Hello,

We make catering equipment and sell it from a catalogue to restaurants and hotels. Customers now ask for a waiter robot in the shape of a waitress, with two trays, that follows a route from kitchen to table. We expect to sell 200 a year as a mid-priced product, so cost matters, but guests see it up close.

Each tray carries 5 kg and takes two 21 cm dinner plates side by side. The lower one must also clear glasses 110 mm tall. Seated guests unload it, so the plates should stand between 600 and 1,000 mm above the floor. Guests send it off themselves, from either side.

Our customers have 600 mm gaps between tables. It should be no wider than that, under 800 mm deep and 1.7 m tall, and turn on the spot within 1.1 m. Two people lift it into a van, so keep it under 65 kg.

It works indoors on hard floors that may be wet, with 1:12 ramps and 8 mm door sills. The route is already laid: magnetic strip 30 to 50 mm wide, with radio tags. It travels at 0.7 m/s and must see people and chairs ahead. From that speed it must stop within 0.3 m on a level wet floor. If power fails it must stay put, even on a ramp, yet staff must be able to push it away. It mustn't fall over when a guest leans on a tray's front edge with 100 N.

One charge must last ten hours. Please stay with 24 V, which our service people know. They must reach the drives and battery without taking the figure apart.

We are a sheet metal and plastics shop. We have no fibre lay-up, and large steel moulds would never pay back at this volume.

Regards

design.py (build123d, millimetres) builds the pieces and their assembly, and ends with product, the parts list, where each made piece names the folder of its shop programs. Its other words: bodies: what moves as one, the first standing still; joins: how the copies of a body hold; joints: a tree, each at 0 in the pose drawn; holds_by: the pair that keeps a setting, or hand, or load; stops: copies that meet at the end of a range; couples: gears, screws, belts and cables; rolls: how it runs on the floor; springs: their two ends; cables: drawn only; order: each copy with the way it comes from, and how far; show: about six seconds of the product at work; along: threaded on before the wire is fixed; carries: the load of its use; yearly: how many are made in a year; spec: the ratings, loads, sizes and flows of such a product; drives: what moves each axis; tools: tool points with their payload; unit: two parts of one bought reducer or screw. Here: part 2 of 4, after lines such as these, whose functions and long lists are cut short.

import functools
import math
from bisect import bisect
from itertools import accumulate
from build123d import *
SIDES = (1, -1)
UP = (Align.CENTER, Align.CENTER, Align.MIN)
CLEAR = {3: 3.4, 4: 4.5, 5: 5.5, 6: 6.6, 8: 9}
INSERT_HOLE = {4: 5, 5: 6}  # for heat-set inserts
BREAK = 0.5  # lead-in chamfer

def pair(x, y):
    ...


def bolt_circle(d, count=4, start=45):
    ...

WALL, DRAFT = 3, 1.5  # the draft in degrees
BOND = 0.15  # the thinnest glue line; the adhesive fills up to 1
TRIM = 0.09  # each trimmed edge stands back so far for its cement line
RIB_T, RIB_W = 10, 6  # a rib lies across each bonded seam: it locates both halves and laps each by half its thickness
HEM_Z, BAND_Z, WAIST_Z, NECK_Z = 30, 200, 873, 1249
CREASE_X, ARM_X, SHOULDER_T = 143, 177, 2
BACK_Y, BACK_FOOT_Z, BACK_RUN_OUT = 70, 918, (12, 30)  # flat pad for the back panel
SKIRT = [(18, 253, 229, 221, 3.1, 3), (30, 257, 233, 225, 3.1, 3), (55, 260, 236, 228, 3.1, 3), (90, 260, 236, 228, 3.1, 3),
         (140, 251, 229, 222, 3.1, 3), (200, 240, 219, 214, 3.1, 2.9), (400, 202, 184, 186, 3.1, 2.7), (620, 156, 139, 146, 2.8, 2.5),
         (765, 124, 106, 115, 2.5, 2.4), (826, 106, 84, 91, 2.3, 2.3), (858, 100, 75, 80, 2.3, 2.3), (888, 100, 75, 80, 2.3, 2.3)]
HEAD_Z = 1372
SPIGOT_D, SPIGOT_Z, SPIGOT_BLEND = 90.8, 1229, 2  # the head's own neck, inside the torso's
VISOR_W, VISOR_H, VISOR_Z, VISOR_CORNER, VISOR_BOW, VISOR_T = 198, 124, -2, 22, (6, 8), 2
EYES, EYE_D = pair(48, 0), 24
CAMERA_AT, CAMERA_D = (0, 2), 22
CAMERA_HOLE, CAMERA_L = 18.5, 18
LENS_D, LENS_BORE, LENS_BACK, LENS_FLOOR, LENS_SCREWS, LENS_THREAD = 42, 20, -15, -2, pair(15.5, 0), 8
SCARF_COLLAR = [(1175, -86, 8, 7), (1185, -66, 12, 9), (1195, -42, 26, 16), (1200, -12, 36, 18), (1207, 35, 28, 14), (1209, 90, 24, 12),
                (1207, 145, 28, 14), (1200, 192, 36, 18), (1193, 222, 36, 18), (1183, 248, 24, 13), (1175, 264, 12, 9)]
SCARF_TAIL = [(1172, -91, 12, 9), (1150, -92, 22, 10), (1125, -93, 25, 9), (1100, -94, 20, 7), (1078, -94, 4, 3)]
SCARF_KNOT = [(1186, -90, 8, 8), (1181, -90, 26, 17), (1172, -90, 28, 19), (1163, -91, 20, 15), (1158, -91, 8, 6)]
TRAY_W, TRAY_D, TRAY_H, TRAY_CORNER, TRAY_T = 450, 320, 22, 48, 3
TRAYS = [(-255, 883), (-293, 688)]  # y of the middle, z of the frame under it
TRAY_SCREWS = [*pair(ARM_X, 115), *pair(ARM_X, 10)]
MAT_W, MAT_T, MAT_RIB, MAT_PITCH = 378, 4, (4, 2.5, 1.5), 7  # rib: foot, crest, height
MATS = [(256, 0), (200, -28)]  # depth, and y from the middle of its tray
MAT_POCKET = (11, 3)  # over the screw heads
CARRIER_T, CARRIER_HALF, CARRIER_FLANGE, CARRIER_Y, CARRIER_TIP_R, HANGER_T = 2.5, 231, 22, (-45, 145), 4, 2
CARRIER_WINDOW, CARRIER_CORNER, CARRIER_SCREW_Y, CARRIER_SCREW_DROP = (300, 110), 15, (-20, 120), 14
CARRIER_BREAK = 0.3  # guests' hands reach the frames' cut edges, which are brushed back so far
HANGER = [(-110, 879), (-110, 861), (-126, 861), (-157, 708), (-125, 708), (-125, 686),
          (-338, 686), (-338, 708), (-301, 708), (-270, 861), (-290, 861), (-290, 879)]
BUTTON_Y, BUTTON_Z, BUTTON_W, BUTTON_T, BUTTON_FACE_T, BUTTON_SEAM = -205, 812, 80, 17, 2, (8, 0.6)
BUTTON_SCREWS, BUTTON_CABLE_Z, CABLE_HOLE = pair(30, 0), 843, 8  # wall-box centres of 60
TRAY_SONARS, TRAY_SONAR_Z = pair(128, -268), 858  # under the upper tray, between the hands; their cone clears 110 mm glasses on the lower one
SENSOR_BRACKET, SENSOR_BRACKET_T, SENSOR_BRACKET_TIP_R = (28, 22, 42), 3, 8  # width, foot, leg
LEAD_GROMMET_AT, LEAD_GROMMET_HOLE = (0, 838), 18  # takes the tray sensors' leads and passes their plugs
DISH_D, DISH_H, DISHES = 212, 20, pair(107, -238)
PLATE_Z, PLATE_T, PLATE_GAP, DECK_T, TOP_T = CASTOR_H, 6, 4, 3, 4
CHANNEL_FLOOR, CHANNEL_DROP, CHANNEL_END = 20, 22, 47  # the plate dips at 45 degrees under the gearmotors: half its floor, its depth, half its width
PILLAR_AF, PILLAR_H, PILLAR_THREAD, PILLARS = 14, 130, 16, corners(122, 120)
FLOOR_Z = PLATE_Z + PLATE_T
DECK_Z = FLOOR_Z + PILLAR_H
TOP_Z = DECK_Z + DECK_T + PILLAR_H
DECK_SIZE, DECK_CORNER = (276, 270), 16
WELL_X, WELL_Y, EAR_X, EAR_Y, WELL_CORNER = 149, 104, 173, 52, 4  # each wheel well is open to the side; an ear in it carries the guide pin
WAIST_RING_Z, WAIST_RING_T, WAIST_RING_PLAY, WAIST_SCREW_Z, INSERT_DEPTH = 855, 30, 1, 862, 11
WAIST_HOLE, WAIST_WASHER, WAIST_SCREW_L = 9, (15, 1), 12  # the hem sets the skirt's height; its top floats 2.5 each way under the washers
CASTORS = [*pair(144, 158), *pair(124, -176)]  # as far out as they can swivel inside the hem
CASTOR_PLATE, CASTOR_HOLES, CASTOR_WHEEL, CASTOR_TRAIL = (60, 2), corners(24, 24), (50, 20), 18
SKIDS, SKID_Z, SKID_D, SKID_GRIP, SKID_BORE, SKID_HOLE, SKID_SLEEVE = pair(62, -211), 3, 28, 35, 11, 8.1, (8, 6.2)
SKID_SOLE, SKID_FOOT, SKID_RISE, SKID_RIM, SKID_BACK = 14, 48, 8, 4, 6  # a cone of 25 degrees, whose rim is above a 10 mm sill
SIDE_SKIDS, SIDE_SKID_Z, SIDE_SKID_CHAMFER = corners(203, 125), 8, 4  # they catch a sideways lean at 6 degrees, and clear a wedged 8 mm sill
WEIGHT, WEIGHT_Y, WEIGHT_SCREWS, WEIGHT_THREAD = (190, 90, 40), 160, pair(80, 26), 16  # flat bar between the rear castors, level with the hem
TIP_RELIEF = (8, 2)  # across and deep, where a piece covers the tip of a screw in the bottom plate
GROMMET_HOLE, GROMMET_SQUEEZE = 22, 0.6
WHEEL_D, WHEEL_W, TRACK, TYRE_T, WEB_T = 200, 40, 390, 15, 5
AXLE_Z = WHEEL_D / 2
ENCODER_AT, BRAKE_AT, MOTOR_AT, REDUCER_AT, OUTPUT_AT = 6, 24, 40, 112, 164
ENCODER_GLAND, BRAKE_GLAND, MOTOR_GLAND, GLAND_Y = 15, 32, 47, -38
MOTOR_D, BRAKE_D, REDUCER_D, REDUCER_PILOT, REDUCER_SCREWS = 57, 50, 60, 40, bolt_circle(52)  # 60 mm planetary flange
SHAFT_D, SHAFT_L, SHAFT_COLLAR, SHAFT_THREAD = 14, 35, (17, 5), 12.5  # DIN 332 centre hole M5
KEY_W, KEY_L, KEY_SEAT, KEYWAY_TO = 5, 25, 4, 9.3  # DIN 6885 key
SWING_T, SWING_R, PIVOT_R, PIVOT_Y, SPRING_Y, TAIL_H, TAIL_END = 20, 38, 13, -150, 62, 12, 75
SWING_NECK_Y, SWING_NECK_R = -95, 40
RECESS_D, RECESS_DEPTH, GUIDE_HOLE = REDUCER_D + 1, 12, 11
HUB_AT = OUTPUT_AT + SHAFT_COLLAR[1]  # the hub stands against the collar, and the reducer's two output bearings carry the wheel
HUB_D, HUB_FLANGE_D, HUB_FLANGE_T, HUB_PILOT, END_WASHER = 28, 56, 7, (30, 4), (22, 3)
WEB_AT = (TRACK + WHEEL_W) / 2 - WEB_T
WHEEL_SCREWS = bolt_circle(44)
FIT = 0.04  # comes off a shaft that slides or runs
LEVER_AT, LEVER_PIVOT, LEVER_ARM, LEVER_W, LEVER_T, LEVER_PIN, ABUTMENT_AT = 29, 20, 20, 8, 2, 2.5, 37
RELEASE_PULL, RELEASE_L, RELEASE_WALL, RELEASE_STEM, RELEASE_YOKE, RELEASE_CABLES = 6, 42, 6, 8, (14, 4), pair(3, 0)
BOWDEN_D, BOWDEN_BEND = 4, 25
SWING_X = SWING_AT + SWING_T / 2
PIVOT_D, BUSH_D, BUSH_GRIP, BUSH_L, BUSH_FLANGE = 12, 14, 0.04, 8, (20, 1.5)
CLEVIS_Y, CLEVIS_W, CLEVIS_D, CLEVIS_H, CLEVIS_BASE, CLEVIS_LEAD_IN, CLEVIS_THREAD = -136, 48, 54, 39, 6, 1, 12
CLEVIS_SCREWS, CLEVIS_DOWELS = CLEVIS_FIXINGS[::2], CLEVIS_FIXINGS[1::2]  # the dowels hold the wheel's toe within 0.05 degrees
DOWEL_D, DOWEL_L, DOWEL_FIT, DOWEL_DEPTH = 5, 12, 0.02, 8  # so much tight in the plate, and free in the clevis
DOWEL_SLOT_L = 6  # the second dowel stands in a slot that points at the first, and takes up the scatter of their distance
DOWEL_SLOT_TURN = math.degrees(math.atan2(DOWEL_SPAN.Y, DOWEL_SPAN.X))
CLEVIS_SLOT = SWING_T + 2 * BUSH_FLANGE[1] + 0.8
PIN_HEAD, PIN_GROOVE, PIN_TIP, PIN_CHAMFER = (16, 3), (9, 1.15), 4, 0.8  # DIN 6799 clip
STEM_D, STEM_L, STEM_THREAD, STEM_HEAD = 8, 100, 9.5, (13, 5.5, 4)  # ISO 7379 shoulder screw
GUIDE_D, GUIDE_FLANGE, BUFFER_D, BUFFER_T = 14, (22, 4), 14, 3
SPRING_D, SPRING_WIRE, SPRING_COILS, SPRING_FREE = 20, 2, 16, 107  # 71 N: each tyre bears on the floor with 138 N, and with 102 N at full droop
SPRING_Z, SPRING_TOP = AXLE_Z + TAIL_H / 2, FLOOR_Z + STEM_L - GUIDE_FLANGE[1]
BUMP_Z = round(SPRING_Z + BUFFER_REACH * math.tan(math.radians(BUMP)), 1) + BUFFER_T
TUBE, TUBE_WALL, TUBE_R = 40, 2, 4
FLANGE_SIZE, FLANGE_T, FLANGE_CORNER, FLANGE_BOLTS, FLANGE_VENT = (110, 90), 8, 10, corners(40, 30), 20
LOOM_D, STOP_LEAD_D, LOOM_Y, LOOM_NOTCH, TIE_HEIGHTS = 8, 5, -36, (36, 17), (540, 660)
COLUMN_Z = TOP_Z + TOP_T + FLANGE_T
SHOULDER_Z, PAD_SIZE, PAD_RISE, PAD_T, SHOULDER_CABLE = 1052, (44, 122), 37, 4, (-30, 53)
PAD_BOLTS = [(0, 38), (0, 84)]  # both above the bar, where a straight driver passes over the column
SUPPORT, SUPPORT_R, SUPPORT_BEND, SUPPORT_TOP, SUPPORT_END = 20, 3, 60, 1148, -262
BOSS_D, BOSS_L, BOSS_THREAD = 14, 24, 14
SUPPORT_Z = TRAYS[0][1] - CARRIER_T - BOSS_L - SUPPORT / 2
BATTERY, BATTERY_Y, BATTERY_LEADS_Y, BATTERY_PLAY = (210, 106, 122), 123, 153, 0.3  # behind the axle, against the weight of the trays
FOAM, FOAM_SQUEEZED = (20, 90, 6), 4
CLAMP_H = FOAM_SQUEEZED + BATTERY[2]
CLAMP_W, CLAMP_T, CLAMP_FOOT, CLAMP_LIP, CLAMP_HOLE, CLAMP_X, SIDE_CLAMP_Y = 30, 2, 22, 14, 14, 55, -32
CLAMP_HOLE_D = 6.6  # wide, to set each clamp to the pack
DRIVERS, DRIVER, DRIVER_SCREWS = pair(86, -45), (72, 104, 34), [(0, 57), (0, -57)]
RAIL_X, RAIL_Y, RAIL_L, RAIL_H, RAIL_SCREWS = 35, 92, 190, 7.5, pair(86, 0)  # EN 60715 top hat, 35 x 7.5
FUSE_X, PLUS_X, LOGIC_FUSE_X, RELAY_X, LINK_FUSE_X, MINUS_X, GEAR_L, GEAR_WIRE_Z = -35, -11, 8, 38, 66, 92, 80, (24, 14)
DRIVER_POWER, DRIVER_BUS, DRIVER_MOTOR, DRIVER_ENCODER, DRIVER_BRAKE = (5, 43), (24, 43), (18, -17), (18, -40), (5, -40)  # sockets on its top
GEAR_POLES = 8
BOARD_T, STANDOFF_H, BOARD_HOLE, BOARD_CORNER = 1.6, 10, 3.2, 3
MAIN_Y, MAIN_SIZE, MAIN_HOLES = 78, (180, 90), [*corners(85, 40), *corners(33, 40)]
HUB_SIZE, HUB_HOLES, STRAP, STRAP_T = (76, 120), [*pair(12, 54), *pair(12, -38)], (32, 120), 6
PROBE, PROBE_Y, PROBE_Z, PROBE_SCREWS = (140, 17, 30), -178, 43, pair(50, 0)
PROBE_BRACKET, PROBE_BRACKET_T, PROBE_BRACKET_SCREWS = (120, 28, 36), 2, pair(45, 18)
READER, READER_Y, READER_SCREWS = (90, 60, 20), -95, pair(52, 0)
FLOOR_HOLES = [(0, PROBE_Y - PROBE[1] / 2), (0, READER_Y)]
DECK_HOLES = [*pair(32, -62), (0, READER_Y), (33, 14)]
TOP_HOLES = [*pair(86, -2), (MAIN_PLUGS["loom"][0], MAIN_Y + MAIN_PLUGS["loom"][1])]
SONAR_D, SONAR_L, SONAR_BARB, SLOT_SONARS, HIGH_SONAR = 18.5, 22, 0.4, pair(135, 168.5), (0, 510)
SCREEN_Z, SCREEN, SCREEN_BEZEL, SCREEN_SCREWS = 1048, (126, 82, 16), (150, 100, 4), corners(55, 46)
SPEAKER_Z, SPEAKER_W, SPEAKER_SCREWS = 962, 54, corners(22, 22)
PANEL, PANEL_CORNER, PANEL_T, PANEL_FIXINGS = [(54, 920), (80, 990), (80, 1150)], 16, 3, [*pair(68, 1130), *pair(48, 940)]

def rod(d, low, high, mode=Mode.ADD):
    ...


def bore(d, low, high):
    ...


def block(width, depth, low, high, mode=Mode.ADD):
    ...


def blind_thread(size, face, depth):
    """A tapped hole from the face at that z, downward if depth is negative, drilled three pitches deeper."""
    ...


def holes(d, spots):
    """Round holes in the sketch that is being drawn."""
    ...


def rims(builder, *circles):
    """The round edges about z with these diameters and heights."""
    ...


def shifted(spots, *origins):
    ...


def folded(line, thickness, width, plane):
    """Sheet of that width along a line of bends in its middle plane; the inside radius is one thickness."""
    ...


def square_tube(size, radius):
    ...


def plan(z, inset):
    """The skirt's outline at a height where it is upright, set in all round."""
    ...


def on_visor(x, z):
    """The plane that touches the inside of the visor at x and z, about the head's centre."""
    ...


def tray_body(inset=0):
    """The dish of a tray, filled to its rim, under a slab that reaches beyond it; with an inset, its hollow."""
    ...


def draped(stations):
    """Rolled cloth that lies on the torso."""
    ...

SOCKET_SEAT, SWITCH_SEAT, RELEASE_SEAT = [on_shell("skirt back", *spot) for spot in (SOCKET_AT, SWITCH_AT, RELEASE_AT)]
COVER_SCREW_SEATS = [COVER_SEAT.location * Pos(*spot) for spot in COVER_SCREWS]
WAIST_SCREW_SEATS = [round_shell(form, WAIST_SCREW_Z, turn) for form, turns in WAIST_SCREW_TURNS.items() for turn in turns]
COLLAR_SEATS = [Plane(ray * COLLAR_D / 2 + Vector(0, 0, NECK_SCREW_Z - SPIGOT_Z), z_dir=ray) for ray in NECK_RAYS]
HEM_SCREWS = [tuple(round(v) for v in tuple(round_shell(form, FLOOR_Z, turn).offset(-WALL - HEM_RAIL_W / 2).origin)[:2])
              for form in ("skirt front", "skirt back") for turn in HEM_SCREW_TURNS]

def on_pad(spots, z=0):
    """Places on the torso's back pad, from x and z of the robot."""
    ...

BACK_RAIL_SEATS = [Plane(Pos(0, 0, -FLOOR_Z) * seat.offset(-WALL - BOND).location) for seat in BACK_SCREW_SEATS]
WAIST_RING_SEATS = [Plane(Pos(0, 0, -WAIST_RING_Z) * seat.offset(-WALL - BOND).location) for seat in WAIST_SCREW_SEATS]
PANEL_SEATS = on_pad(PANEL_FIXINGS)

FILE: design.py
def make_scarf():
    with BuildPart() as scarf:
        for stations in (SCARF_KNOT, SCARF_COLLAR, SCARF_TAIL):
            add(draped(stations))
    return scarf.part


# Trays

def tray_outline():
    with BuildSketch() as outline:
        RectangleRounded(TRAY_W, TRAY_D, TRAY_CORNER)
    return outline.sketch


def make_tray():
    with BuildPart() as tray:
        add(tray_body())
        add(tray_body(TRAY_T), mode=Mode.SUBTRACT)
        extrude(tray_outline(), amount=2 * TRAY_H, both=True, mode=Mode.INTERSECT)
        with Locations(*TRAY_SCREWS):
            bore(CLEAR[5], 0, TRAY_T)
    return tray.part


def ribbed_mat(depth, shift):
    foot, crest, height = MAT_RIB
    with BuildPart() as mat:
        with BuildSketch(Plane.XZ):
            Rectangle(MAT_W, MAT_T, align=(Align.CENTER, Align.MIN))
            with GridLocations(MAT_PITCH, 1, MAT_W // MAT_PITCH, 1):
                Polygon((-foot / 2, MAT_T), (foot / 2, MAT_T), (crest / 2, MAT_T + height), (-crest / 2, MAT_T + height), align=None)
        extrude(amount=depth / 2, both=True)
        with Locations(*[(x, y - shift) for x, y in TRAY_SCREWS]):
            bore(MAT_POCKET[0], 0, MAT_POCKET[1])
    return mat.part


def make_upper_mat():
    return ribbed_mat(*MATS[0])


def make_lower_mat():
    return ribbed_mat(*MATS[1])


def make_tray_frame():
    """Lies under a tray, about the tray's middle; the lower one is turned over."""
    x, (front, back) = CARRIER_HALF - CARRIER_T / 2, CARRIER_Y
    line = [(-x, -CARRIER_FLANGE), (-x, -CARRIER_T / 2), (x, -CARRIER_T / 2), (x, -CARRIER_FLANGE)]
    with BuildPart() as frame:
        add(folded(line, CARRIER_T, back - front, Plane.XZ.offset(-(front + back) / 2)))
        fillet(frame.edges().filter_by(Axis.X).group_by(Axis.Z)[0], CARRIER_TIP_R)
        with BuildSketch():
            with Locations((0, (front + back) / 2)):
                RectangleRounded(*CARRIER_WINDOW, CARRIER_CORNER)
        extrude(amount=-CARRIER_T, mode=Mode.SUBTRACT)
        smooth = (CARRIER_T, back - front)  # the edges across the thickness and along the bends
        chamfer(frame.edges().filter_by(lambda edge: round(edge.length, 2) not in smooth), CARRIER_BREAK)
        with Locations(*TRAY_SCREWS):
            bore(CLEAR[5], -CARRIER_T, 0)
        with Locations(*[Plane.YZ.location * Pos(y, -CARRIER_SCREW_DROP) for y in CARRIER_SCREW_Y]):
            bore(CLEAR[4], -CARRIER_HALF, CARRIER_HALF)
    return frame.part


SENSOR_DROP = TRAYS[0][1] - CARRIER_T - TRAY_SONAR_Z


def make_sensor_bracket():
    """Welded under the upper tray frame at z = 0, with its face at y = 0; the sensor snaps into it."""
    t, (width, foot, leg) = SENSOR_BRACKET_T, SENSOR_BRACKET
    with BuildPart() as bracket:
        add(folded([(-foot, -t / 2), (t / 2, -t / 2), (t / 2, -leg)], t, width, Plane.YZ))
        fillet(bracket.edges().filter_by(Axis.Y).group_by(Axis.Z)[0], SENSOR_BRACKET_TIP_R)
        with Locations(Plane.XZ.location * Pos(0, -SENSOR_DROP)):
            bore(SONAR_D, -t, 0)
    return bracket.part


HANGER_SCREWS = [(middle + y, z) for (middle, _), z in zip(TRAYS, (TRAYS[0][1] - CARRIER_SCREW_DROP, TRAYS[1][1] - CARRIER_T + CARRIER_SCREW_DROP))
                 for y in CARRIER_SCREW_Y]


def make_hanger():
    """Drawn flat in the robot's y and z."""
    with BuildPart() as hanger:
        with BuildSketch() as outline:
            Polygon(*HANGER[::-1], align=None)
            fillet(outline.vertices(), 3)
            holes(CLEAR[4], HANGER_SCREWS + shifted(BUTTON_SCREWS, (BUTTON_Y, BUTTON_Z)))
            holes(CABLE_HOLE, [(BUTTON_Y, BUTTON_CABLE_Z)])
        extrude(amount=HANGER_T)
    return hanger.part


# Chassis and frame

CLAMPS = [Pos(x, BATTERY_Y + y, FLOOR_Z) * Rot(0, 0, turn) * Pos(BATTERY_PLAY, 0) for x, y, turn in (
    *[(x, side * BATTERY[1] / 2, side * 90) for side in SIDES for x in (CLAMP_X, -CLAMP_X)],
    (BATTERY[0] / 2, SIDE_CLAMP_Y, 0), (-BATTERY[0] / 2, SIDE_CLAMP_Y, 180))]
CLAMP_SCREWS = [tuple((clamp * Pos(CLAMP_HOLE, 0)).position)[:2] for clamp in CLAMPS]
GUIDES = pair(SWING_X, SPRING_Y)
CLEVISES = pair(SWING_X, CLEVIS_Y)
DOWELS = shifted(CLEVIS_DOWELS, *CLEVISES)
CASTOR_SCREWS = shifted(CASTOR_HOLES, *CASTORS)
WEIGHT_BOLTS = shifted(WEIGHT_SCREWS, (0, WEIGHT_Y))
WEIGHT_RELIEFS = [(x, y - WEIGHT_Y) for x, y in CLAMP_SCREWS if y > WEIGHT_Y]
CLEVIS_RELIEFS = pair(CASTORS[2][0] + CASTOR_HOLES[0][0] - SWING_X, CASTORS[2][1] + CASTOR_HOLES[0][1] - CLEVIS_Y)
# Tapped holes by thread size
BOTTOM_THREADS = {6: CASTOR_SCREWS + GUIDES + SKIDS + SIDE_SKIDS, 5: CLAMP_SCREWS + shifted(PROBE_BRACKET_SCREWS, (0, PROBE_Y)), 4: shifted(READER_SCREWS, (0, READER_Y))}
DECK_THREADS = {4: shifted(DRIVER_SCREWS, *DRIVERS), 3: shifted(MAIN_HOLES, (0, MAIN_Y))}
TOP_THREADS = {4: shifted(RAIL_SCREWS, (RAIL_X, RAIL_Y))}


def bottom_outline():
    """The bottom plate from above."""
    beyond = SKIRT[2][1] + PLATE_GAP
    with BuildSketch() as wells:
        Polygon((WELL_X, -WELL_Y), (beyond, -WELL_Y), (beyond, WELL_Y), (EAR_X, WELL_Y), (EAR_X, EAR_Y), (WELL_X, EAR_Y), align=None)
        fillet(wells.vertices(), WELL_CORNER)
        mirror(about=Plane.YZ)
    with BuildSketch() as outline:
        add(plan(FLOOR_Z, WALL + PLATE_GAP))
        add(wells.sketch, mode=Mode.SUBTRACT)
        holes(CLEAR[8], PILLARS + WEIGHT_BOLTS)
        holes(CLEAR[6], shifted(CLEVIS_SCREWS, *CLEVISES))
        holes(DOWEL_D - DOWEL_FIT, DOWELS)
        holes(CLEAR[5], HEM_SCREWS)
        holes(GROMMET_HOLE, FLOOR_HOLES)
        for size, spots in BOTTOM_THREADS.items():
            holes(size, spots)
    return outline.sketch


def make_bottom_plate():
    middle = PLATE_T / 2
    side = [(CHANNEL_FLOOR, middle - CHANNEL_DROP), (CHANNEL_FLOOR + CHANNEL_DROP, middle), (CHANNEL_END, middle)]
    with BuildPart() as plate:
        with BuildSketch():
            add(bottom_outline())
            Rectangle(4 * WELL_X, 2 * CHANNEL_END, mode=Mode.SUBTRACT)
        extrude(amount=PLATE_T)
        add(folded([*[(-y, z) for y, z in side[::-1]], *side], PLATE_T, 2 * WELL_X, Plane.YZ))
    return plate.part


SKID_H = PLATE_Z - SKID_Z
SKID_PROFILE = [(d, rise - SKID_H) for d, rise in ((SKID_SOLE, 0), (SKID_FOOT, SKID_RISE), (SKID_FOOT, SKID_RISE + SKID_RIM),
                                                   (SKID_D, SKID_RISE + SKID_RIM + SKID_BACK), (SKID_D, SKID_H))]


def make_skid():
    """Hangs under the bottom plate at z = 0. Its sole lands if the robot pitches, and its cone lifts the front castors most of the way up a sill."""
    with BuildPart() as skid:
        with BuildSketch(Plane.XZ):
            Polygon((0, 0), (0, -SKID_H), *[(d / 2, z) for d, z in SKID_PROFILE], align=None)
        revolve(axis=Axis.Z)
        bore(SKID_BORE, -SKID_H, -SKID_GRIP)
        bore(SKID_HOLE, -SKID_H, 0)
    return skid.part


def make_side_skid():
    """Hangs under the side of the bottom plate at z = 0, and lands if the robot is pushed sideways."""
    high = PLATE_Z - SIDE_SKID_Z
    with BuildPart() as skid:
        rod(SKID_D, -high, 0)
        chamfer(rims(skid, (SKID_D, -high)), SIDE_SKID_CHAMFER)
        bore(SKID_BORE, -high, -SKID_GRIP)
        bore(SKID_HOLE, -high, 0)
    return skid.part


def make_counterweight():
    """Hangs under the back of the bottom plate at z = 0, against the overhang of the trays."""
    with BuildPart() as weight:
        block(*WEIGHT[:2], -WEIGHT[2], 0)
        with Locations(*WEIGHT_SCREWS):
            blind_thread(8, 0, -WEIGHT_THREAD)
        with Locations(*WEIGHT_RELIEFS):
            bore(TIP_RELIEF[0], -TIP_RELIEF[1], 0)
    return weight.part


def make_middle_deck():
    with BuildPart() as deck:
        with BuildSketch():
            RectangleRounded(*DECK_SIZE, DECK_CORNER)
            holes(CLEAR[8], PILLARS)
            holes(GROMMET_HOLE, DECK_HOLES)
            for size, spots in DECK_THREADS.items():
                holes(size, spots)
        extrude(amount=DECK_T)
    return deck.part


def make_top_plate():
    with BuildPart() as plate:
        with BuildSketch():
            RectangleRounded(*DECK_SIZE, DECK_CORNER)
            holes(CLEAR[8], PILLARS + FLANGE_BOLTS)
            holes(GROMMET_HOLE, TOP_HOLES)
            for size, spots in TOP_THREADS.items():
                holes(size, spots)
        extrude(amount=TOP_T)
    return plate.part


def make_pillar():
    with BuildPart() as pillar:
        with BuildSketch():
            RegularPolygon(PILLAR_AF / 2, 6, major_radius=False)
        extrude(amount=PILLAR_H)
        blind_thread(8, 0, PILLAR_THREAD)
        blind_thread(8, PILLAR_H, -PILLAR_THREAD)
    return pillar.part


def make_battery_clamp():
    """Stands against the battery at x = 0 and hooks over its top."""
    t, top = CLAMP_T, CLAMP_H + CLAMP_T / 2
    with BuildPart() as clamp:
        add(folded([(CLAMP_FOOT, t / 2), (t / 2, t / 2), (t / 2, top), (-CLAMP_LIP, top)], t, CLAMP_W, Plane.XZ))
        with Locations((CLAMP_HOLE, 0)):
            bore(CLAMP_HOLE_D, 0, t)
    return clamp.part


def make_battery_pad():
    """Drawn free; the battery squeezes it by a third."""
    with BuildPart() as pad:
        block(*FOAM[:2], 0, FOAM[2])
    return pad.part


def make_probe_bracket():
    """Hangs under the bottom plate, with its face at y = 0. It is not magnetic."""
    t, (width, foot, leg) = PROBE_BRACKET_T, PROBE_BRACKET
    with BuildPart() as bracket:
        add(folded([(foot, -t / 2), (t / 2, -t / 2), (t / 2, -leg)], t, width, Plane.YZ))
        with Locations(*PROBE_BRACKET_SCREWS):
            bore(CLEAR[5], -t, 0)
        with Locations(*[Plane.XZ.location * Pos(x, PROBE_Z - PLATE_Z) for x, _ in PROBE_SCREWS]):
            bore(CLEAR[4], -t, 0)
    return bracket.part


def flange(hole):
    with BuildPart() as plate:
        with BuildSketch():
            RectangleRounded(*FLANGE_SIZE, FLANGE_CORNER)
            with Locations((0, -FLANGE_SIZE[1] / 2)):
                RectangleRounded(LOOM_NOTCH[0], 2 * LOOM_NOTCH[1], 6, mode=Mode.SUBTRACT)
            holes(FLANGE_VENT, [(0, 0)])
            holes(hole, FLANGE_BOLTS)
        extrude(amount=FLANGE_T)
    return plate.part


def make_column_flange():
    return flange(CLEAR[8])


def make_torso_flange():
    return flange(8)


LOWER_COLUMN_L = WAIST_Z - FLANGE_T - COLUMN_Z
UPPER_COLUMN_Z = WAIST_Z + FLANGE_T
UPPER_COLUMN_L = SHOULDER_Z - TUBE / 2 - UPPER_COLUMN_Z
SHOULDER_BAR_L = 2 * (CREASE_X - PAD_T)


def make_lower_column():
    with BuildPart() as column:
        extrude(square_tube(TUBE, TUBE_R), amount=LOWER_COLUMN_L)
    return column.part


def make_upper_column():
    with BuildPart() as column:
        extrude(square_tube(TUBE, TUBE_R), amount=UPPER_COLUMN_L)
    return column.part


def make_board_strap():
    """Welded along the shoulder bar, behind the screen."""
    with BuildPart() as strap:
        with BuildSketch():
            RectangleRounded(*STRAP, 3)
            holes(3, HUB_HOLES)
        extrude(amount=STRAP_T)
    return strap.part


def make_shoulder_bar():
    with BuildPart() as bar:
        extrude(square_tube(TUBE, TUBE_R), amount=SHOULDER_BAR_L)
    return bar.part


def make_shoulder_pad():
    with BuildPart() as pad:
        with BuildSketch():
            with Locations((0, PAD_RISE)):
                RectangleRounded(*PAD_SIZE, 6)
            holes(CLEAR[5], PAD_BOLTS)
            holes(FLANGE_VENT, [(0, 0)])
        extrude(amount=PAD_T)
    return pad.part


def make_forearm_support():
    """From the shoulder down to the elbow and forward into the hand."""
    drop = SUPPORT_TOP - SUPPORT_Z
    with BuildPart() as support:
        with BuildLine():
            FilletPolyline((0, 0, 0), (0, 0, -drop), (0, SUPPORT_END, -drop), radius=SUPPORT_BEND)
        sweep(square_tube(SUPPORT, SUPPORT_R))
    return support.part


def make_weld_boss():
    with BuildPart() as boss:
        rod(BOSS_D, 0, BOSS_L)
        chamfer(rims(boss, (BOSS_D, BOSS_L)), BREAK)
        blind_thread(5, BOSS_L, -BOSS_THREAD)
    return boss.part


# Drive unit and suspension

def swing_outline():
    """A parallel neck clears the floor of the clevis; behind it the arm widens to the reducer's seat."""
    lean = math.asin(SWING_R / math.hypot(PIVOT_R, SWING_NECK_Y)) - math.atan2(PIVOT_R, -SWING_NECK_Y)
    flank = [(PIVOT_R, PIVOT_Y), (PIVOT_R, SWING_NECK_Y), (SWING_R * math.cos(lean), -SWING_R * math.sin(lean))]
    with BuildSketch() as outline:
        Circle(SWING_R)
        with Locations((0, PIVOT_Y)):
            Circle(PIVOT_R)
        Polygon(*flank, *[(-x, y) for x, y in flank[::-1]], align=None)
        Rectangle(TAIL_H, TAIL_END, align=(Align.CENTER, Align.MIN))
        fillet(outline.vertices().filter_by_position(Axis.Y, SWING_NECK_Y - 1, SWING_NECK_Y + 1), SWING_NECK_R)
        fillet(outline.vertices().filter_by_position(Axis.Y, SWING_R / 2, SWING_R), 12)
        fillet(outline.vertices().group_by(Axis.Y)[-1], 3)
    return outline.sketch


def make_swing_arm():
    """The same on both sides: the reducer stands in the recess, and its shaft leaves at z = 0."""
    with BuildPart() as arm:
        extrude(swing_outline(), amount=SWING_T)
        bore(REDUCER_PILOT + FIT, 0, SWING_T)
        bore(RECESS_D, SWING_T - RECESS_DEPTH, SWING_T)
        with Locations(*REDUCER_SCREWS):
            bore(CLEAR[5], 0, SWING_T)
        with Locations((0, PIVOT_Y)):
            bore(BUSH_D, 0, SWING_T)
        chamfer(arm.edges().filter_by(GeomType.CIRCLE).filter_by(lambda edge: abs(2 * edge.radius - BUSH_D) < 1e-3), BREAK)
        with Locations(Plane.YZ.location * Pos(SPRING_Y, SWING_T / 2)):
            bore(GUIDE_HOLE, -TAIL_H / 2, TAIL_H / 2)
        chamfer(rims(arm, (RECESS_D, SWING_T), (REDUCER_PILOT + FIT, SWING_T - RECESS_DEPTH)), BREAK)
    return arm.part


HUB_FACE = WEB_AT - HUB_AT
HUB_END = HUB_FACE + HUB_PILOT[1]


def make_wheel_hub():
    pilot, seat = HUB_PILOT[0] - FIT, SHAFT_D + FIT / 2
    with BuildPart() as hub:
        rod(HUB_D, 0, HUB_FACE)
        rod(HUB_FLANGE_D, HUB_FACE - HUB_FLANGE_T, HUB_FACE)
        rod(pilot, HUB_FACE, HUB_END)
        bore(seat, 0, HUB_END)
        chamfer(rims(hub, (HUB_D, 0), (seat, 0), (pilot, HUB_END)), BREAK)
        with Locations((KEYWAY_TO / 2, 0)):
            block(KEYWAY_TO, KEY_W, 0, HUB_END, Mode.SUBTRACT)
        with Locations(*WHEEL_SCREWS):
            bore(6, HUB_FACE - HUB_FLANGE_T, HUB_FACE)
    return hub.part


def ring(outside, inside, height):
    with BuildPart() as part:
        rod(outside, 0, height)
        bore(inside, 0, height)
    return part.part


def make_clevis():
    """The same on both sides: its eyes stand forward over the front castor, and the pin enters either."""
    eye = Plane.YZ.location * Pos(PIVOT_Y - CLEVIS_Y, AXLE_Z - FLOOR_Z)
    with BuildPart() as clevis:
        block(CLEVIS_W, CLEVIS_D, 0, CLEVIS_H)
        block(CLEVIS_SLOT, CLEVIS_D, CLEVIS_BASE, CLEVIS_H, Mode.SUBTRACT)
        chamfer(clevis.edges().filter_by(Axis.Y).group_by(Axis.Z)[-1].sort_by(Axis.X)[1:3], CLEVIS_LEAD_IN)
        with Locations(*CLEVIS_SCREWS):
            blind_thread(6, 0, CLEVIS_THREAD)
        with BuildSketch():
            with Locations(CLEVIS_DOWELS[0]):
                Circle((DOWEL_D + DOWEL_FIT) / 2)
            with Locations(CLEVIS_DOWELS[1]):
                SlotOverall(DOWEL_SLOT_L, DOWEL_D + DOWEL_FIT, rotation=DOWEL_SLOT_TURN)
        extrude(amount=DOWEL_DEPTH, mode=Mode.SUBTRACT)
        with Locations(*CLEVIS_DOWELS):
            bore(DOWEL_D - 0.2, 0, DOWEL_DEPTH + 1)
        with Locations(*CLEVIS_RELIEFS):
            bore(TIP_RELIEF[0], 0, TIP_RELIEF[1])
        with Locations(eye):
            bore(PIVOT_D, -CLEVIS_W / 2, CLEVIS_W / 2)
        mouths = clevis.edges().filter_by(GeomType.CIRCLE).sort_by(Axis.X)
        chamfer([mouths[0], mouths[-1]], BREAK)
    return clevis.part


PIN_GROOVE_AT = -CLEVIS_W - 0.15 - PIN_GROOVE[1]
PIN_END = -CLEVIS_W - PIN_TIP


def make_pivot_pin():
    shank = PIVOT_D - FIT
    with BuildPart() as pin:
        rod(PIN_HEAD[0], 0, PIN_HEAD[1])
        rod(shank, PIN_GROOVE_AT + PIN_GROOVE[1], 0)
        rod(PIN_GROOVE[0], PIN_END, 0)
        rod(shank, PIN_END, PIN_GROOVE_AT)
        chamfer(rims(pin, (shank, PIN_END)), PIN_CHAMFER)
    return pin.part

def make_spring_guide():
    """The spring's upper seat at z = 0, under the head of the guide pin; its lower end is the bump stop."""
    with BuildPart() as guide:
        rod(GUIDE_FLANGE[0], 0, GUIDE_FLANGE[1])
        rod(GUIDE_D, BUMP_Z - SPRING_TOP, 0)
        bore(STEM_D + 0.2, BUMP_Z - SPRING_TOP, GUIDE_FLANGE[1])
        chamfer(rims(guide, (GUIDE_D, BUMP_Z - SPRING_TOP)), BREAK)
    return guide.part


def make_buffer():
    return ring(BUFFER_D, STEM_D + 0.2, BUFFER_T)


def make_spring():
    return ring(SPRING_D, SPRING_D - 2 * SPRING_WIRE, SPRING_TOP - SPRING_Z)


# Circuit boards

def bare_board(size, spots):
    with BuildPart() as board:
        with BuildSketch():
            RectangleRounded(*size, BOARD_CORNER)
            holes(BOARD_HOLE, spots)
        extrude(amount=BOARD_T)
    return board.part


def make_main_board():
    return bare_board(MAIN_SIZE, MAIN_HOLES)


def make_torso_board():
    return bare_board(HUB_SIZE, HUB_HOLES)


def make_eye_board():
    with BuildPart() as board:
        with BuildSketch():
            Circle(LENS_D / 2)
            holes(BOARD_HOLE, LENS_SCREWS)
        extrude(amount=BOARD_T)
    return board.part


# Standard parts

HEADS = {"ISO4762": {5: (8.5, 5, 4), 6: (10, 6, 5), 8: (13, 8, 6)},
         "ISO7380": {3: (5.7, 1.65, 2), 4: (7.6, 2.2, 2.5), 5: (9.5, 2.75, 3), 6: (10.5, 3.3, 4), 8: (14, 4.4, 5)}}  # across, high, key
NUTS = {3: (5.5, 2.4, 1.6), 4: (7, 3.2, 1.8), 5: (8, 4.7, 1.5), 6: (10, 5.2, 2), 8: (13, 6.8, 2.4)}  # across flats, high, height of the nylon collar


def hexagon(flats, low, high, mode=Mode.ADD):
    with BuildSketch(Plane.XY.offset(low)) as outline:
        RegularPolygon(flats / 2, 6, major_radius=False)
    extrude(outline.sketch, amount=high - low, dir=(0, 0, 1), mode=mode)


@functools.cache
def make_screw(standard, size, length):
    across, high, key = HEADS[standard][size]
    with BuildPart() as screw:
        with BuildSketch(Plane.XZ):
            with BuildLine():
                if standard == "ISO7380":
                    Polyline((0.7 * key, high), (0, high), (0, 0), (across / 2, 0), (across / 2, 0.15 * high))
                    RadiusArc((0.7 * key, high), (across / 2, 0.15 * high), 0.6 * across)
                else:
                    Polyline((0, 0), (across / 2, 0), (across / 2, 0.9 * high), (0.45 * across, high), (0, high), close=True)
            make_face()
        revolve(axis=Axis.Z)
        rod(size, -length, 0)
        chamfer(rims(screw, (size, -length)), 0.1 * size)
        hexagon(key, 0.4 * high, high, Mode.SUBTRACT)
    return screw.part


def make_nut(size):
    flats, high, collar = NUTS[size]
    with BuildPart() as nut:
        hexagon(flats, 0, high)
        rod(flats - 0.8, 0, high + collar)
        bore(size, 0, high + collar)
    return nut.part


def make_panel_nut(size):
    with BuildPart() as nut:
        hexagon(size + 3, 0, 4)
        bore(size, 0, 4)
    return nut.part


def make_waist_screw():
    """The underside of its captive washer is z = 0."""
    across, thick = WAIST_WASHER
    with BuildPart() as screw:
        with Locations((0, 0, thick)):
            add(make_screw("ISO7380", 4, WAIST_SCREW_L))
        rod(across, 0, thick)
    return screw.part


def make_guide_pin():
    """A shoulder screw that stands on its shoulder at z = 0."""
    across, high, key = STEM_HEAD
    with BuildPart() as pin:
        rod(6, -STEM_THREAD, 0)
        rod(STEM_D, 0, STEM_L)
        rod(across, STEM_L, STEM_L + high)
        chamfer(rims(pin, (6, -STEM_THREAD), (across, STEM_L + high)), 0.6)
        hexagon(key, STEM_L + 0.4 * high, STEM_L + high, Mode.SUBTRACT)
    return pin.part


def make_end_washer():
    return ring(END_WASHER[0], CLEAR[5], END_WASHER[1])


def make_skid_sleeve():
    """Takes the screw's preload off the skid."""
    return ring(*SKID_SLEEVE, SKID_GRIP)


def make_dowel():
    with BuildPart() as dowel:
        rod(DOWEL_D, 0, DOWEL_L)
        chamfer(dowel.edges().filter_by(GeomType.CIRCLE), BREAK)
    return dowel.part


def make_insert(size):
    with BuildPart() as insert:
        rod(INSERT_HOLE[size], -8, 0)
        bore(size, -8, 0)
    return insert.part


def make_pillar_stud():
    with BuildPart() as stud:
        rod(8, -30, 0)
    return stud.part


def make_standoff():
    with BuildPart() as standoff:
        hexagon(5.5, 0, STANDOFF_H)
        rod(3, -5, 0)
        bore(3, STANDOFF_H - 7, STANDOFF_H)
    return standoff.part


def make_grommet():
    with BuildPart() as grommet:
        rod(GROMMET_HOLE + 4, 0, 1.5)
        rod(GROMMET_HOLE + GROMMET_SQUEEZE, -PLATE_T, 0)
        bore(GROMMET_HOLE - 4, -PLATE_T, 1.5)
    return grommet.part


def make_hanger_grommet():
    with BuildPart() as grommet:
        rod(CABLE_HOLE + 4, 0, 1.5)
        rod(CABLE_HOLE, -HANGER_T, 0)
        rod(CABLE_HOLE + 1.6, -HANGER_T - 1.5, -HANGER_T)
        bore(CABLE_HOLE - 4, -HANGER_T - 1.5, 1.5)
    return grommet.part


def make_lead_grommet():
    """Its groove is centred on the skirt's wall, whose outside is z = 0."""
    lip, play = 1.5, 0.6
    with BuildPart() as grommet:
        rod(LEAD_GROMMET_HOLE + 4, play, play + lip)
        rod(LEAD_GROMMET_HOLE, -WALL - play, play)
        rod(LEAD_GROMMET_HOLE + 1.6, -WALL - play - lip, -WALL - play)
        bore(LEAD_GROMMET_HOLE - 4, -WALL - play - lip, play + lip)
    return grommet.part


def make_cable_tie():
    """Drawn tight round the column, and round the loom and the stop lead on its -x side."""
    half = TUBE / 2
    with BuildPart() as tie:
        with BuildSketch() as band:
            Polygon((half, half), (-half, half), (-half - LOOM_D - 1, 0), (-half, -half), (half, -half), align=None)
            inside = fillet(band.vertices(), TUBE_R)
            offset(amount=1.2)
            with Locations((0, half + 3)):
                Rectangle(8, 6)
            add(inside, mode=Mode.SUBTRACT)
        extrude(amount=4.8)
    return tie.part


def make_pin_clip():
    across, thick, gap = 18.5, 1.1, 7.6
    with BuildPart() as clip:
        add(ring(across, PIN_GROOVE[0], thick))
        with Locations((across / 2, 0)):
            block(across, gap, 0, thick, Mode.SUBTRACT)
    return clip.part


def make_pivot_bush():
    with BuildPart() as bush:
        rod(BUSH_FLANGE[0], 0, BUSH_FLANGE[1])
        rod(BUSH_D + BUSH_GRIP, -BUSH_L, 0)
        bore(PIVOT_D + FIT / 2, -BUSH_L, BUSH_FLANGE[1])
    return bush.part


SHAFT_END = OUTPUT_AT + SHAFT_L
KEY_AT = SHAFT_END - 2.5 - KEY_L / 2


def make_key():
    with BuildPart() as key:
        with BuildSketch(Plane.YZ):
            SlotOverall(KEY_L, KEY_W, rotation=90)
        extrude(amount=KEY_W)
    return key.part


# Bought units. The gearmotor lies along z as it does along the axle.

def gland(d, at, start):
    with Locations(Plane.XZ.location * Pos(0, at)):
        rod(d, start, -GLAND_Y)


def make_motor_stator():
    with BuildPart() as stator:
        rod(MOTOR_D, MOTOR_AT, REDUCER_AT)
        bore(MOTOR_D - 6, MOTOR_AT + 12, REDUCER_AT - 7)
        rod(MOTOR_D - 6, MOTOR_AT + 19, REDUCER_AT - 14)  # laminations and windings
        bore(29, MOTOR_AT + 12, REDUCER_AT - 7)
        bore(8.1, MOTOR_AT, REDUCER_AT)
        gland(11, MOTOR_GLAND, MOTOR_D / 2 - 2)
    return stator.part


def make_motor_rotor():
    with BuildPart() as rotor:
        rod(8, ENCODER_AT + 4, REDUCER_AT + 2)
        rod(32, ENCODER_AT + 8, ENCODER_AT + 9)  # code disc
        rod(30, BRAKE_AT + 11, BRAKE_AT + 13)  # brake disc
        rod(28, MOTOR_AT + 19, REDUCER_AT - 14)  # magnets
        rod(10, REDUCER_AT + 2, REDUCER_AT + 13)  # sun gear
    return rotor.part


LEVER_HINGE = Plane.YZ.location * Pos(LEVER_PIVOT, LEVER_AT)


def make_motor_brake():
    """Springs press its armature on the disc; its coil lifts it off."""
    with BuildPart() as brake:
        rod(BRAKE_D, BRAKE_AT, MOTOR_AT)
        bore(31, BRAKE_AT + 10.8, BRAKE_AT + 13.2)
        bore(9, BRAKE_AT, MOTOR_AT)
        gland(8, BRAKE_GLAND, BRAKE_D / 2 - 1)
        with Locations((0, BRAKE_D / 2)):  # slot for the release lever
            block(LEVER_W + 0.2, 16, LEVER_AT - LEVER_T / 2, LEVER_AT + 4, Mode.SUBTRACT)
        with Locations(LEVER_HINGE):
            bore(2 * LEVER_PIN + 0.4, -LEVER_W / 2 - 0.1, LEVER_W / 2 + 0.1)
            rod(LEVER_PIN, -LEVER_W, LEVER_W)
        with Locations((0, LEVER_PIVOT + LEVER_ARM - 6)):  # abutment for the cable's sheath
            block(LEVER_W + 2, 22, ABUTMENT_AT, MOTOR_AT)
        with Locations((0, LEVER_PIVOT + LEVER_ARM)):
            bore(BOWDEN_D + 0.5, ABUTMENT_AT, MOTOR_AT)
    return brake.part


def make_brake_lever():
    """The brake's own springs return it."""
    with BuildPart() as lever:
        with Locations((0, LEVER_PIVOT + (LEVER_ARM + 3) / 2)):
            block(LEVER_W, LEVER_ARM + 3, LEVER_AT - LEVER_T / 2, LEVER_AT + LEVER_T / 2)
        with Locations(LEVER_HINGE):
            rod(2 * LEVER_PIN, -LEVER_W / 2, LEVER_W / 2)
            bore(LEVER_PIN + 0.1, -LEVER_W / 2, LEVER_W / 2)
    return lever.part


def make_encoder():
    with BuildPart() as encoder:
        rod(BRAKE_D, ENCODER_AT, BRAKE_AT)
        bore(BRAKE_D - 4, ENCODER_AT + 2, BRAKE_AT)
        with Locations((0, -18)):  # reading head
            block(14, 11, ENCODER_AT + 2, ENCODER_AT + 14)
        bore(33, ENCODER_AT + 7, ENCODER_AT + 10)
        gland(9, ENCODER_GLAND, BRAKE_D / 2 - 1)
    return encoder.part


def make_reducer_case():
    with BuildPart() as case:
        rod(REDUCER_D, REDUCER_AT, OUTPUT_AT)
        rod(REDUCER_PILOT, OUTPUT_AT, OUTPUT_AT + 3)
        bore(48, REDUCER_AT, OUTPUT_AT - 18)
        bore(SHAFT_COLLAR[0] + 0.1, REDUCER_AT, OUTPUT_AT + 3)  # two sealed ball bearings
        with Locations(*REDUCER_SCREWS):
            bore(5, OUTPUT_AT - 11, OUTPUT_AT)
    return case.part


def make_reducer_output():
    with BuildPart() as output:
        rod(47, REDUCER_AT + 2, OUTPUT_AT - 18.2)  # both planet stages on their carriers
        bore(11, REDUCER_AT + 2, REDUCER_AT + 14)
        rod(SHAFT_COLLAR[0], OUTPUT_AT - 19, HUB_AT)
        rod(SHAFT_COLLAR[0] + 4, OUTPUT_AT + 3.1, OUTPUT_AT + 4.1)  # retaining ring
        rod(SHAFT_D, HUB_AT, SHAFT_END)
        chamfer(rims(output, (SHAFT_D, SHAFT_END)), BREAK)
        bore(5, SHAFT_END - SHAFT_THREAD, SHAFT_END)
        with Locations((KEY_SEAT, 0, KEY_AT)):
            add(make_key(), mode=Mode.SUBTRACT)
    return output.part


def make_wheel_centre():
    """The inside of its web is z = 0."""
    rim = WHEEL_D - 2 * TYRE_T
    with BuildPart() as centre:
        rod(rim, WEB_T - WHEEL_W, WEB_T)
        bore(rim - 14, WEB_T - WHEEL_W, 0)
        bore(HUB_PILOT[0], 0, WEB_T)
        with Locations(*WHEEL_SCREWS):
            bore(CLEAR[6], 0, WEB_T)
        with PolarLocations(55, 6):
            bore(30, 0, WEB_T)
    return centre.part


def make_tyre():
    with BuildPart() as tyre:
        rod(WHEEL_D, WEB_T - WHEEL_W, WEB_T)
        fillet(tyre.edges().filter_by(GeomType.CIRCLE), 8)
        bore(WHEEL_D - 2 * TYRE_T, WEB_T - WHEEL_W, WEB_T)
    return tyre.part


CASTOR_CROWN = CASTOR_WHEEL[0] + 6


def make_castor_plate():
    size, t = CASTOR_PLATE
    with BuildPart() as plate:
        with BuildSketch(Plane.XY.offset(PLATE_Z - t)):
            RectangleRounded(size, size, 6)
            holes(CLEAR[6], CASTOR_HOLES)
        extrude(amount=t)
        rod(40, CASTOR_CROWN + 2.05, PLATE_Z)  # ball race
        rod(8, CASTOR_CROWN - 0.1, PLATE_Z)  # king pin
        rod(14, CASTOR_CROWN - 1.1, CASTOR_CROWN - 0.05)
    return plate.part


def make_castor_fork():
    d, width = CASTOR_WHEEL
    with BuildPart() as fork:
        with BuildSketch(Plane.YZ):
            Polygon((-15, CASTOR_CROWN), (CASTOR_TRAIL - 7, d / 2 - 4), (CASTOR_TRAIL + 8, d / 2), (CASTOR_TRAIL + 2, CASTOR_CROWN), align=None)
            with Locations((CASTOR_TRAIL, d / 2)):
                Circle(8.5)
        extrude(amount=width / 2 + 2.5, both=True)
        block(width + 1, 2 * d, 0, CASTOR_CROWN, Mode.SUBTRACT)
        rod(46, CASTOR_CROWN, CASTOR_CROWN + 2)
        bore(8.1, CASTOR_CROWN, CASTOR_CROWN + 2)
        with Locations(Plane.YZ.location * Pos(CASTOR_TRAIL, d / 2)):
            rod(6, -width / 2 - 4, width / 2 + 4)
    return fork.part


def make_castor_wheel():
    d, width = CASTOR_WHEEL
    with BuildPart() as wheel:
        rod(d, -width / 2, width / 2)
        fillet(wheel.edges().filter_by(GeomType.CIRCLE), 3)
        bore(6.1, -width / 2, width / 2)
    return wheel.part


BATTERY_PLUGS = {"plus": FUSE_X, "charge": 0, "minus": -FUSE_X}
PLUG_H = 8


def make_battery():
    with BuildPart() as battery:
        block(*BATTERY[:2], 0, BATTERY[2])
        fillet(battery.edges(), 3)
        with Locations(*[(x, BATTERY_LEADS_Y - BATTERY_Y) for x in BATTERY_PLUGS.values()]):
            block(10, 14, BATTERY[2], BATTERY[2] + PLUG_H)
    return battery.part


def make_servo_driver():
    width, length, high = DRIVER
    with BuildPart() as driver:
        block(width, length, 0, high - PLUG_H)
        block(width, length + 20, 0, 3)
        with Locations(*DRIVER_SCREWS):
            bore(CLEAR[4], 0, 3)
        for x, y in (DRIVER_POWER, DRIVER_BUS, DRIVER_MOTOR, DRIVER_ENCODER, DRIVER_BRAKE):
            with Locations(*pair(x, y)):
                block(9, 14, high - PLUG_H, high)
        with Locations((0, 13)), GridLocations(7, 1, 9, 1):  # cooling fins
            block(2, 36, high - PLUG_H, high)
    return driver.part


def make_din_rail():
    with BuildPart() as rail:
        block(RAIL_L, 35, RAIL_H - 1, RAIL_H)
        block(RAIL_L, 27, 0, RAIL_H)
        block(RAIL_L, 25, 1, RAIL_H, Mode.SUBTRACT)
        with Locations(*RAIL_SCREWS):
            bore(CLEAR[4], 0, 1)
    return rail.part


def rail_device(width, poles, nose):
    """A DIN 43880 housing that clips on the rail, with its wire entries at both ends and its screws on top."""
    with BuildPart() as device:
        block(width, GEAR_L, 3.5, 46)
        block(width, 45, 46, nose)
        block(width, 35.1, RAIL_H - 1.1, RAIL_H, Mode.SUBTRACT)
        block(width, 34, 3.5, RAIL_H, Mode.SUBTRACT)
        for x in poles:
            with Locations(*[(x, side * (GEAR_L / 2 - 8)) for side in SIDES]):
                bore(6, 40, 46)
            with Locations(*[Plane.XZ.location * Pos(x, z, side * GEAR_L / 2) for side in SIDES for z in GEAR_WIRE_Z]):
                bore(5, -1, 1)
    return device.part


def make_fuse_holder():
    with BuildPart() as holder:
        add(rail_device(18, [0], 58))
        block(14, 34, 58, 62)
    return holder.part


def make_plus_block():
    return rail_device(18, [0], 48)


def make_relay():
    return rail_device(36, [GEAR_POLES, -GEAR_POLES], 66)


def make_minus_block():
    return rail_device(30, [GEAR_POLES, -GEAR_POLES], 48)


def make_track_probe():
    """Lies against its bracket on z = 0."""
    length, thick, high = PROBE
    with BuildPart() as probe:
        block(length, high, 0, thick)
        chamfer(probe.edges().filter_by(Axis.X), 1.5)
        with Locations(*PROBE_SCREWS):
            bore(CLEAR[4], 0, thick)
    return probe.part


def make_tag_reader():
    with BuildPart() as reader:
        block(*READER[:2], -READER[2], 0)
        fillet(reader.edges().filter_by(Axis.Z), 5)
        block(READER[0] + 26, 16, -3, 0)
        with Locations(*READER_SCREWS):
            bore(CLEAR[4], -3, 0)
    return reader.part


def make_sonar():
    with BuildPart() as sonar:
        rod(22, 0, 2)
        chamfer(rims(sonar, (22, 2)), 1)
        bore(15, 1.6, 2)
        rod(SONAR_D - 0.2, -SONAR_L, 0)
        with Locations((0, 0, -WALL - 0.6)):  # spring barbs
            Cone(SONAR_D / 2 - 0.1, SONAR_D / 2 + SONAR_BARB, 3, align=(Align.CENTER, Align.CENTER, Align.MAX))
    return sonar.part


def make_camera():
    """Its bezel lies on the visor at z = 0."""
    with BuildPart() as camera:
        rod(CAMERA_D, 0, 1)
        chamfer(rims(camera, (CAMERA_D, 1)), BREAK)
        rod(CAMERA_HOLE - 0.2, -CAMERA_L, 0)
        bore(12, 0.2, 1)
        with Locations((0, 0, -VISOR_T - 0.3)):  # spring barbs
            Cone(CAMERA_HOLE / 2 - 0.1, CAMERA_HOLE / 2 + SONAR_BARB, 3, align=(Align.CENTER, Align.CENTER, Align.MAX))
    return camera.part


SOCKET_L, SWITCH_L, STOP_L, POWER_L = 18, 36, 45, 32
SOCKET_NOSE = (15, 8)


def make_charging_socket():
    across, high = SOCKET_NOSE
    with BuildPart() as socket:
        rod(20, 0, 2)
        rod(across, 2, high)
        rod(16, -SOCKET_L, 0)
        bore(across - 2.5, high - 3, high)
        with Locations(*bolt_circle(7, 3, 90)):  # shrouded contacts
            bore(2.2, -2, high)
    return socket.part


def make_socket_cap():
    across, high = SOCKET_NOSE
    with BuildPart() as cap:
        rod(across + 4, 2.5, high + 1.5)
        fillet(rims(cap, (across + 4, high + 1.5)), 1)
        bore(across - GROMMET_SQUEEZE, 2.5, high)
    return cap.part


def make_main_switch():
    with BuildPart() as switch:
        rod(29, 0, 6)
        rod(22, -14, 10)
        block(7, 26, 10, 20)
        fillet(switch.edges().group_by(Axis.Z)[-1], 2)
        rod(20, -SWITCH_L, -14)
    return switch.part


YOKE_AT = RELEASE_WALL - RELEASE_L


def make_release_barrel():
    """The sheaths of both cables end in its back wall; its twist lock and its contact are inside"""
    with BuildPart() as barrel:
        rod(29, 0, 6)
        rod(22, -14, 0)
        rod(20, -RELEASE_L, -14)
        bore(RELEASE_STEM + 0.1, YOKE_AT, 6)
        bore(RELEASE_YOKE[0] + 0.2, YOKE_AT, YOKE_AT + RELEASE_YOKE[1] + RELEASE_PULL)
        with Locations(*RELEASE_CABLES):
            bore(BOWDEN_D + 0.5, -RELEASE_L, YOKE_AT)
    return barrel.part


def make_release_knob():
    with BuildPart() as knob:
        rod(30, 16, 24)
        fillet(knob.edges().filter_by(GeomType.CIRCLE), 3)
        rod(RELEASE_STEM, YOKE_AT, 16)
        rod(RELEASE_YOKE[0], YOKE_AT, YOKE_AT + RELEASE_YOKE[1])
    return knob.part


def make_stop_button():
    with BuildPart() as button:
        rod(40, 16, 27)
        fillet(rims(button, (40, 27)), 7)
        rod(18, 7, 16)
        rod(29, 0, 7)
        rod(22, -14, 0)
        rod(20, -STOP_L, -14)
    return button.part


def make_power_button():
    with BuildPart() as button:
        rod(22, 0, 2)
        chamfer(rims(button, (22, 2)), 1)
        bore(15, 1.5, 2)
        rod(19, -16, 0)
        rod(16, -POWER_L, -16)
    return button.part


def make_touch_screen():
    with BuildPart() as screen:
        block(*SCREEN_BEZEL[:2], 0, SCREEN_BEZEL[2])
        block(*SCREEN[:2], -SCREEN[2], 0)
        fillet(screen.edges().filter_by(Axis.Z), 4)
        block(110, 66, SCREEN_BEZEL[2] - 1, SCREEN_BEZEL[2], Mode.SUBTRACT)
        with Locations(*SCREEN_SCREWS):
            bore(CLEAR[3], 0, SCREEN_BEZEL[2])
    return screen.part


def make_speaker():
    with BuildPart() as speaker:
        block(SPEAKER_W, SPEAKER_W, -2, 0)
        fillet(speaker.edges().filter_by(Axis.Z), 5)
        with Locations((0, 0, -12)):
            Cone(14, 24, 10, align=UP)
        rod(32, -22, -12)
        with Locations((0, 0, -8)):
            Cone(8, 22, 8, align=UP, mode=Mode.SUBTRACT)
        with Locations(*SPEAKER_SCREWS):
            bore(CLEAR[3], -2, 0)
    return speaker.part


def make_button_case():
    with BuildPart() as case:
        block(BUTTON_W, BUTTON_W, 0, BUTTON_T + BUTTON_FACE_T)
        fillet(case.edges().filter_by(Axis.Z), 3)
        block(BUTTON_W - 5, BUTTON_W - 5, BUTTON_T, BUTTON_T + BUTTON_FACE_T, Mode.SUBTRACT)
        seam, wide = BUTTON_SEAM
        with BuildSketch(Plane.XY.offset(seam)):  # between the box and its front frame
            Rectangle(BUTTON_W + 2, BUTTON_W + 2)
            RectangleRounded(BUTTON_W - 2 * wide, BUTTON_W - 2 * wide, 3 - wide, mode=Mode.SUBTRACT)
        extrude(amount=wide, mode=Mode.SUBTRACT)
        with Locations(*BUTTON_SCREWS):
            bore(4, 0, 9)
        with Locations((0, BUTTON_CABLE_Z - BUTTON_Z)):  # cable entry
            bore(CABLE_HOLE + 4, 0, 3)
    return case.part


def make_button_face():
    with BuildPart() as face:
        block(BUTTON_W - 5, BUTTON_W - 5, BUTTON_T, BUTTON_T + BUTTON_FACE_T)
        bore(30, BUTTON_T, BUTTON_T + BUTTON_FACE_T)
    return face.part


def make_button_light():
    with BuildPart() as light:
        rod(30, BUTTON_T, BUTTON_T + BUTTON_FACE_T)
    return light.part


def make_dish():
    with BuildPart() as dish:
        with BuildSketch(Plane.XZ):
            with BuildLine():
                Polyline((55, 5), (0, 5), (0, 0), (58, 0))
                RadiusArc((58, 0), (DISH_D / 2, DISH_H - 3), -110)
                Line((DISH_D / 2, DISH_H - 3), (DISH_D / 2 - 1, DISH_H))
                RadiusArc((DISH_D / 2 - 1, DISH_H), (55, 5), 120)
            make_face()
        revolve(axis=Axis.Z)
    return dish.part


# Places. Of each pair the first is on +x, the robot's left. A screw's z points to its head.

OVER = Rot(180, 0, 0)


def at(spots, z, turn=Location()):
    return [Pos(x, y, z) * turn for x, y in spots]


def on_axles(along, spots=((0, 0),), turn=Location()):
    return [Pos(0, 0, AXLE_Z) * Rot(0, 90 * side, 0) * Pos(x, y, along) * turn for side in SIDES for x, y in spots]


def on_sides(x, spots, turn=Location()):
    """Places on both sides at that distance from the middle, from y and z; their z points outward."""
    return [Plane((side * x, y, z), x_dir=(0, side, 0), z_dir=(side, 0, 0)).location * turn for side in SIDES for y, z in spots]


def above(places, rise, turn=Location()):
    return [(place.location if isinstance(place, Plane) else place) * Pos(0, 0, rise) * turn for place in places]


DECK_TOP, TOP_FACE = DECK_Z + DECK_T, TOP_Z + TOP_T
HANGER_FACE = CARRIER_HALF + HANGER_T
HEAD = Pos(0, 0, HEAD_Z)
LENSES = [HEAD * on_visor(*eye).location for eye in EYES]
LENS_SCREW_PLACES = [lens * Pos(x, y, LENS_BACK - BOARD_T) * OVER for lens in LENSES for x, y in LENS_SCREWS]
CAMERA = HEAD * on_visor(*CAMERA_AT).offset(VISOR_T - 0.3).location
STRAP_PLACE = Plane((0, TUBE / 2, SHOULDER_Z), x_dir=(0, 0, -1), z_dir=(0, 1, 0)).location
HUB = STRAP_PLACE * Pos(0, 0, STRAP_T + STANDOFF_H)
MAIN = Pos(0, MAIN_Y, DECK_TOP + STANDOFF_H)
BOARD_POSTS = [MAIN * Pos(*spot) for spot in MAIN_HOLES] + [HUB * Pos(*spot) for spot in HUB_HOLES]
RELEASE = RELEASE_SEAT.offset(0.05).location
PROBE_PLACE = Plane.XZ.location * Pos(0, PROBE_Z, -PROBE_Y)
BUTTONS = on_sides(HANGER_FACE, [(BUTTON_Y, BUTTON_Z)])
SHOULDER_BOLTS = shifted(PAD_BOLTS, (0, SHOULDER_Z))
UPPER_TRAY_SCREWS, LOWER_TRAY_SCREWS = [shifted(TRAY_SCREWS, (0, y)) for y, _ in TRAYS]
PANEL_FACE = BACK_Y + PANEL_T
PANEL_SCREWS = above(on_pad(SCREEN_SCREWS, SCREEN_Z), PANEL_T + SCREEN_BEZEL[2]) + above(on_pad(SPEAKER_SCREWS, SPEAKER_Z), PANEL_T)
WAIST_SCREWS = above(WAIST_SCREW_SEATS, 0.3)
ARM_RIB_PLACES = [Plane.YZ.offset(side * ARM_X - RIB_T / 2).location for side in SIDES]
TORSO_RIB_PLACES = [Rot(0, 0, turn) * Plane.XZ.offset(-RIB_T / 2).location for turn in (0, 180)]
BOSS_SEATS = above(COVER_SCREW_SEATS, -WALL - TRIM) + above(PANEL_SEATS, -WALL - BOND)
M4_INSERTS = (above([Pos(0, 0, WAIST_RING_Z) * seat.location for seat in WAIST_RING_SEATS], -0.3)
              + above([Pos(0, 0, FLOOR_Z) * seat.location for seat in BACK_RAIL_SEATS], -0.3)
              + BOSS_SEATS + above([Pos(0, 0, SPIGOT_Z) * seat.location for seat in COLLAR_SEATS], -0.3))
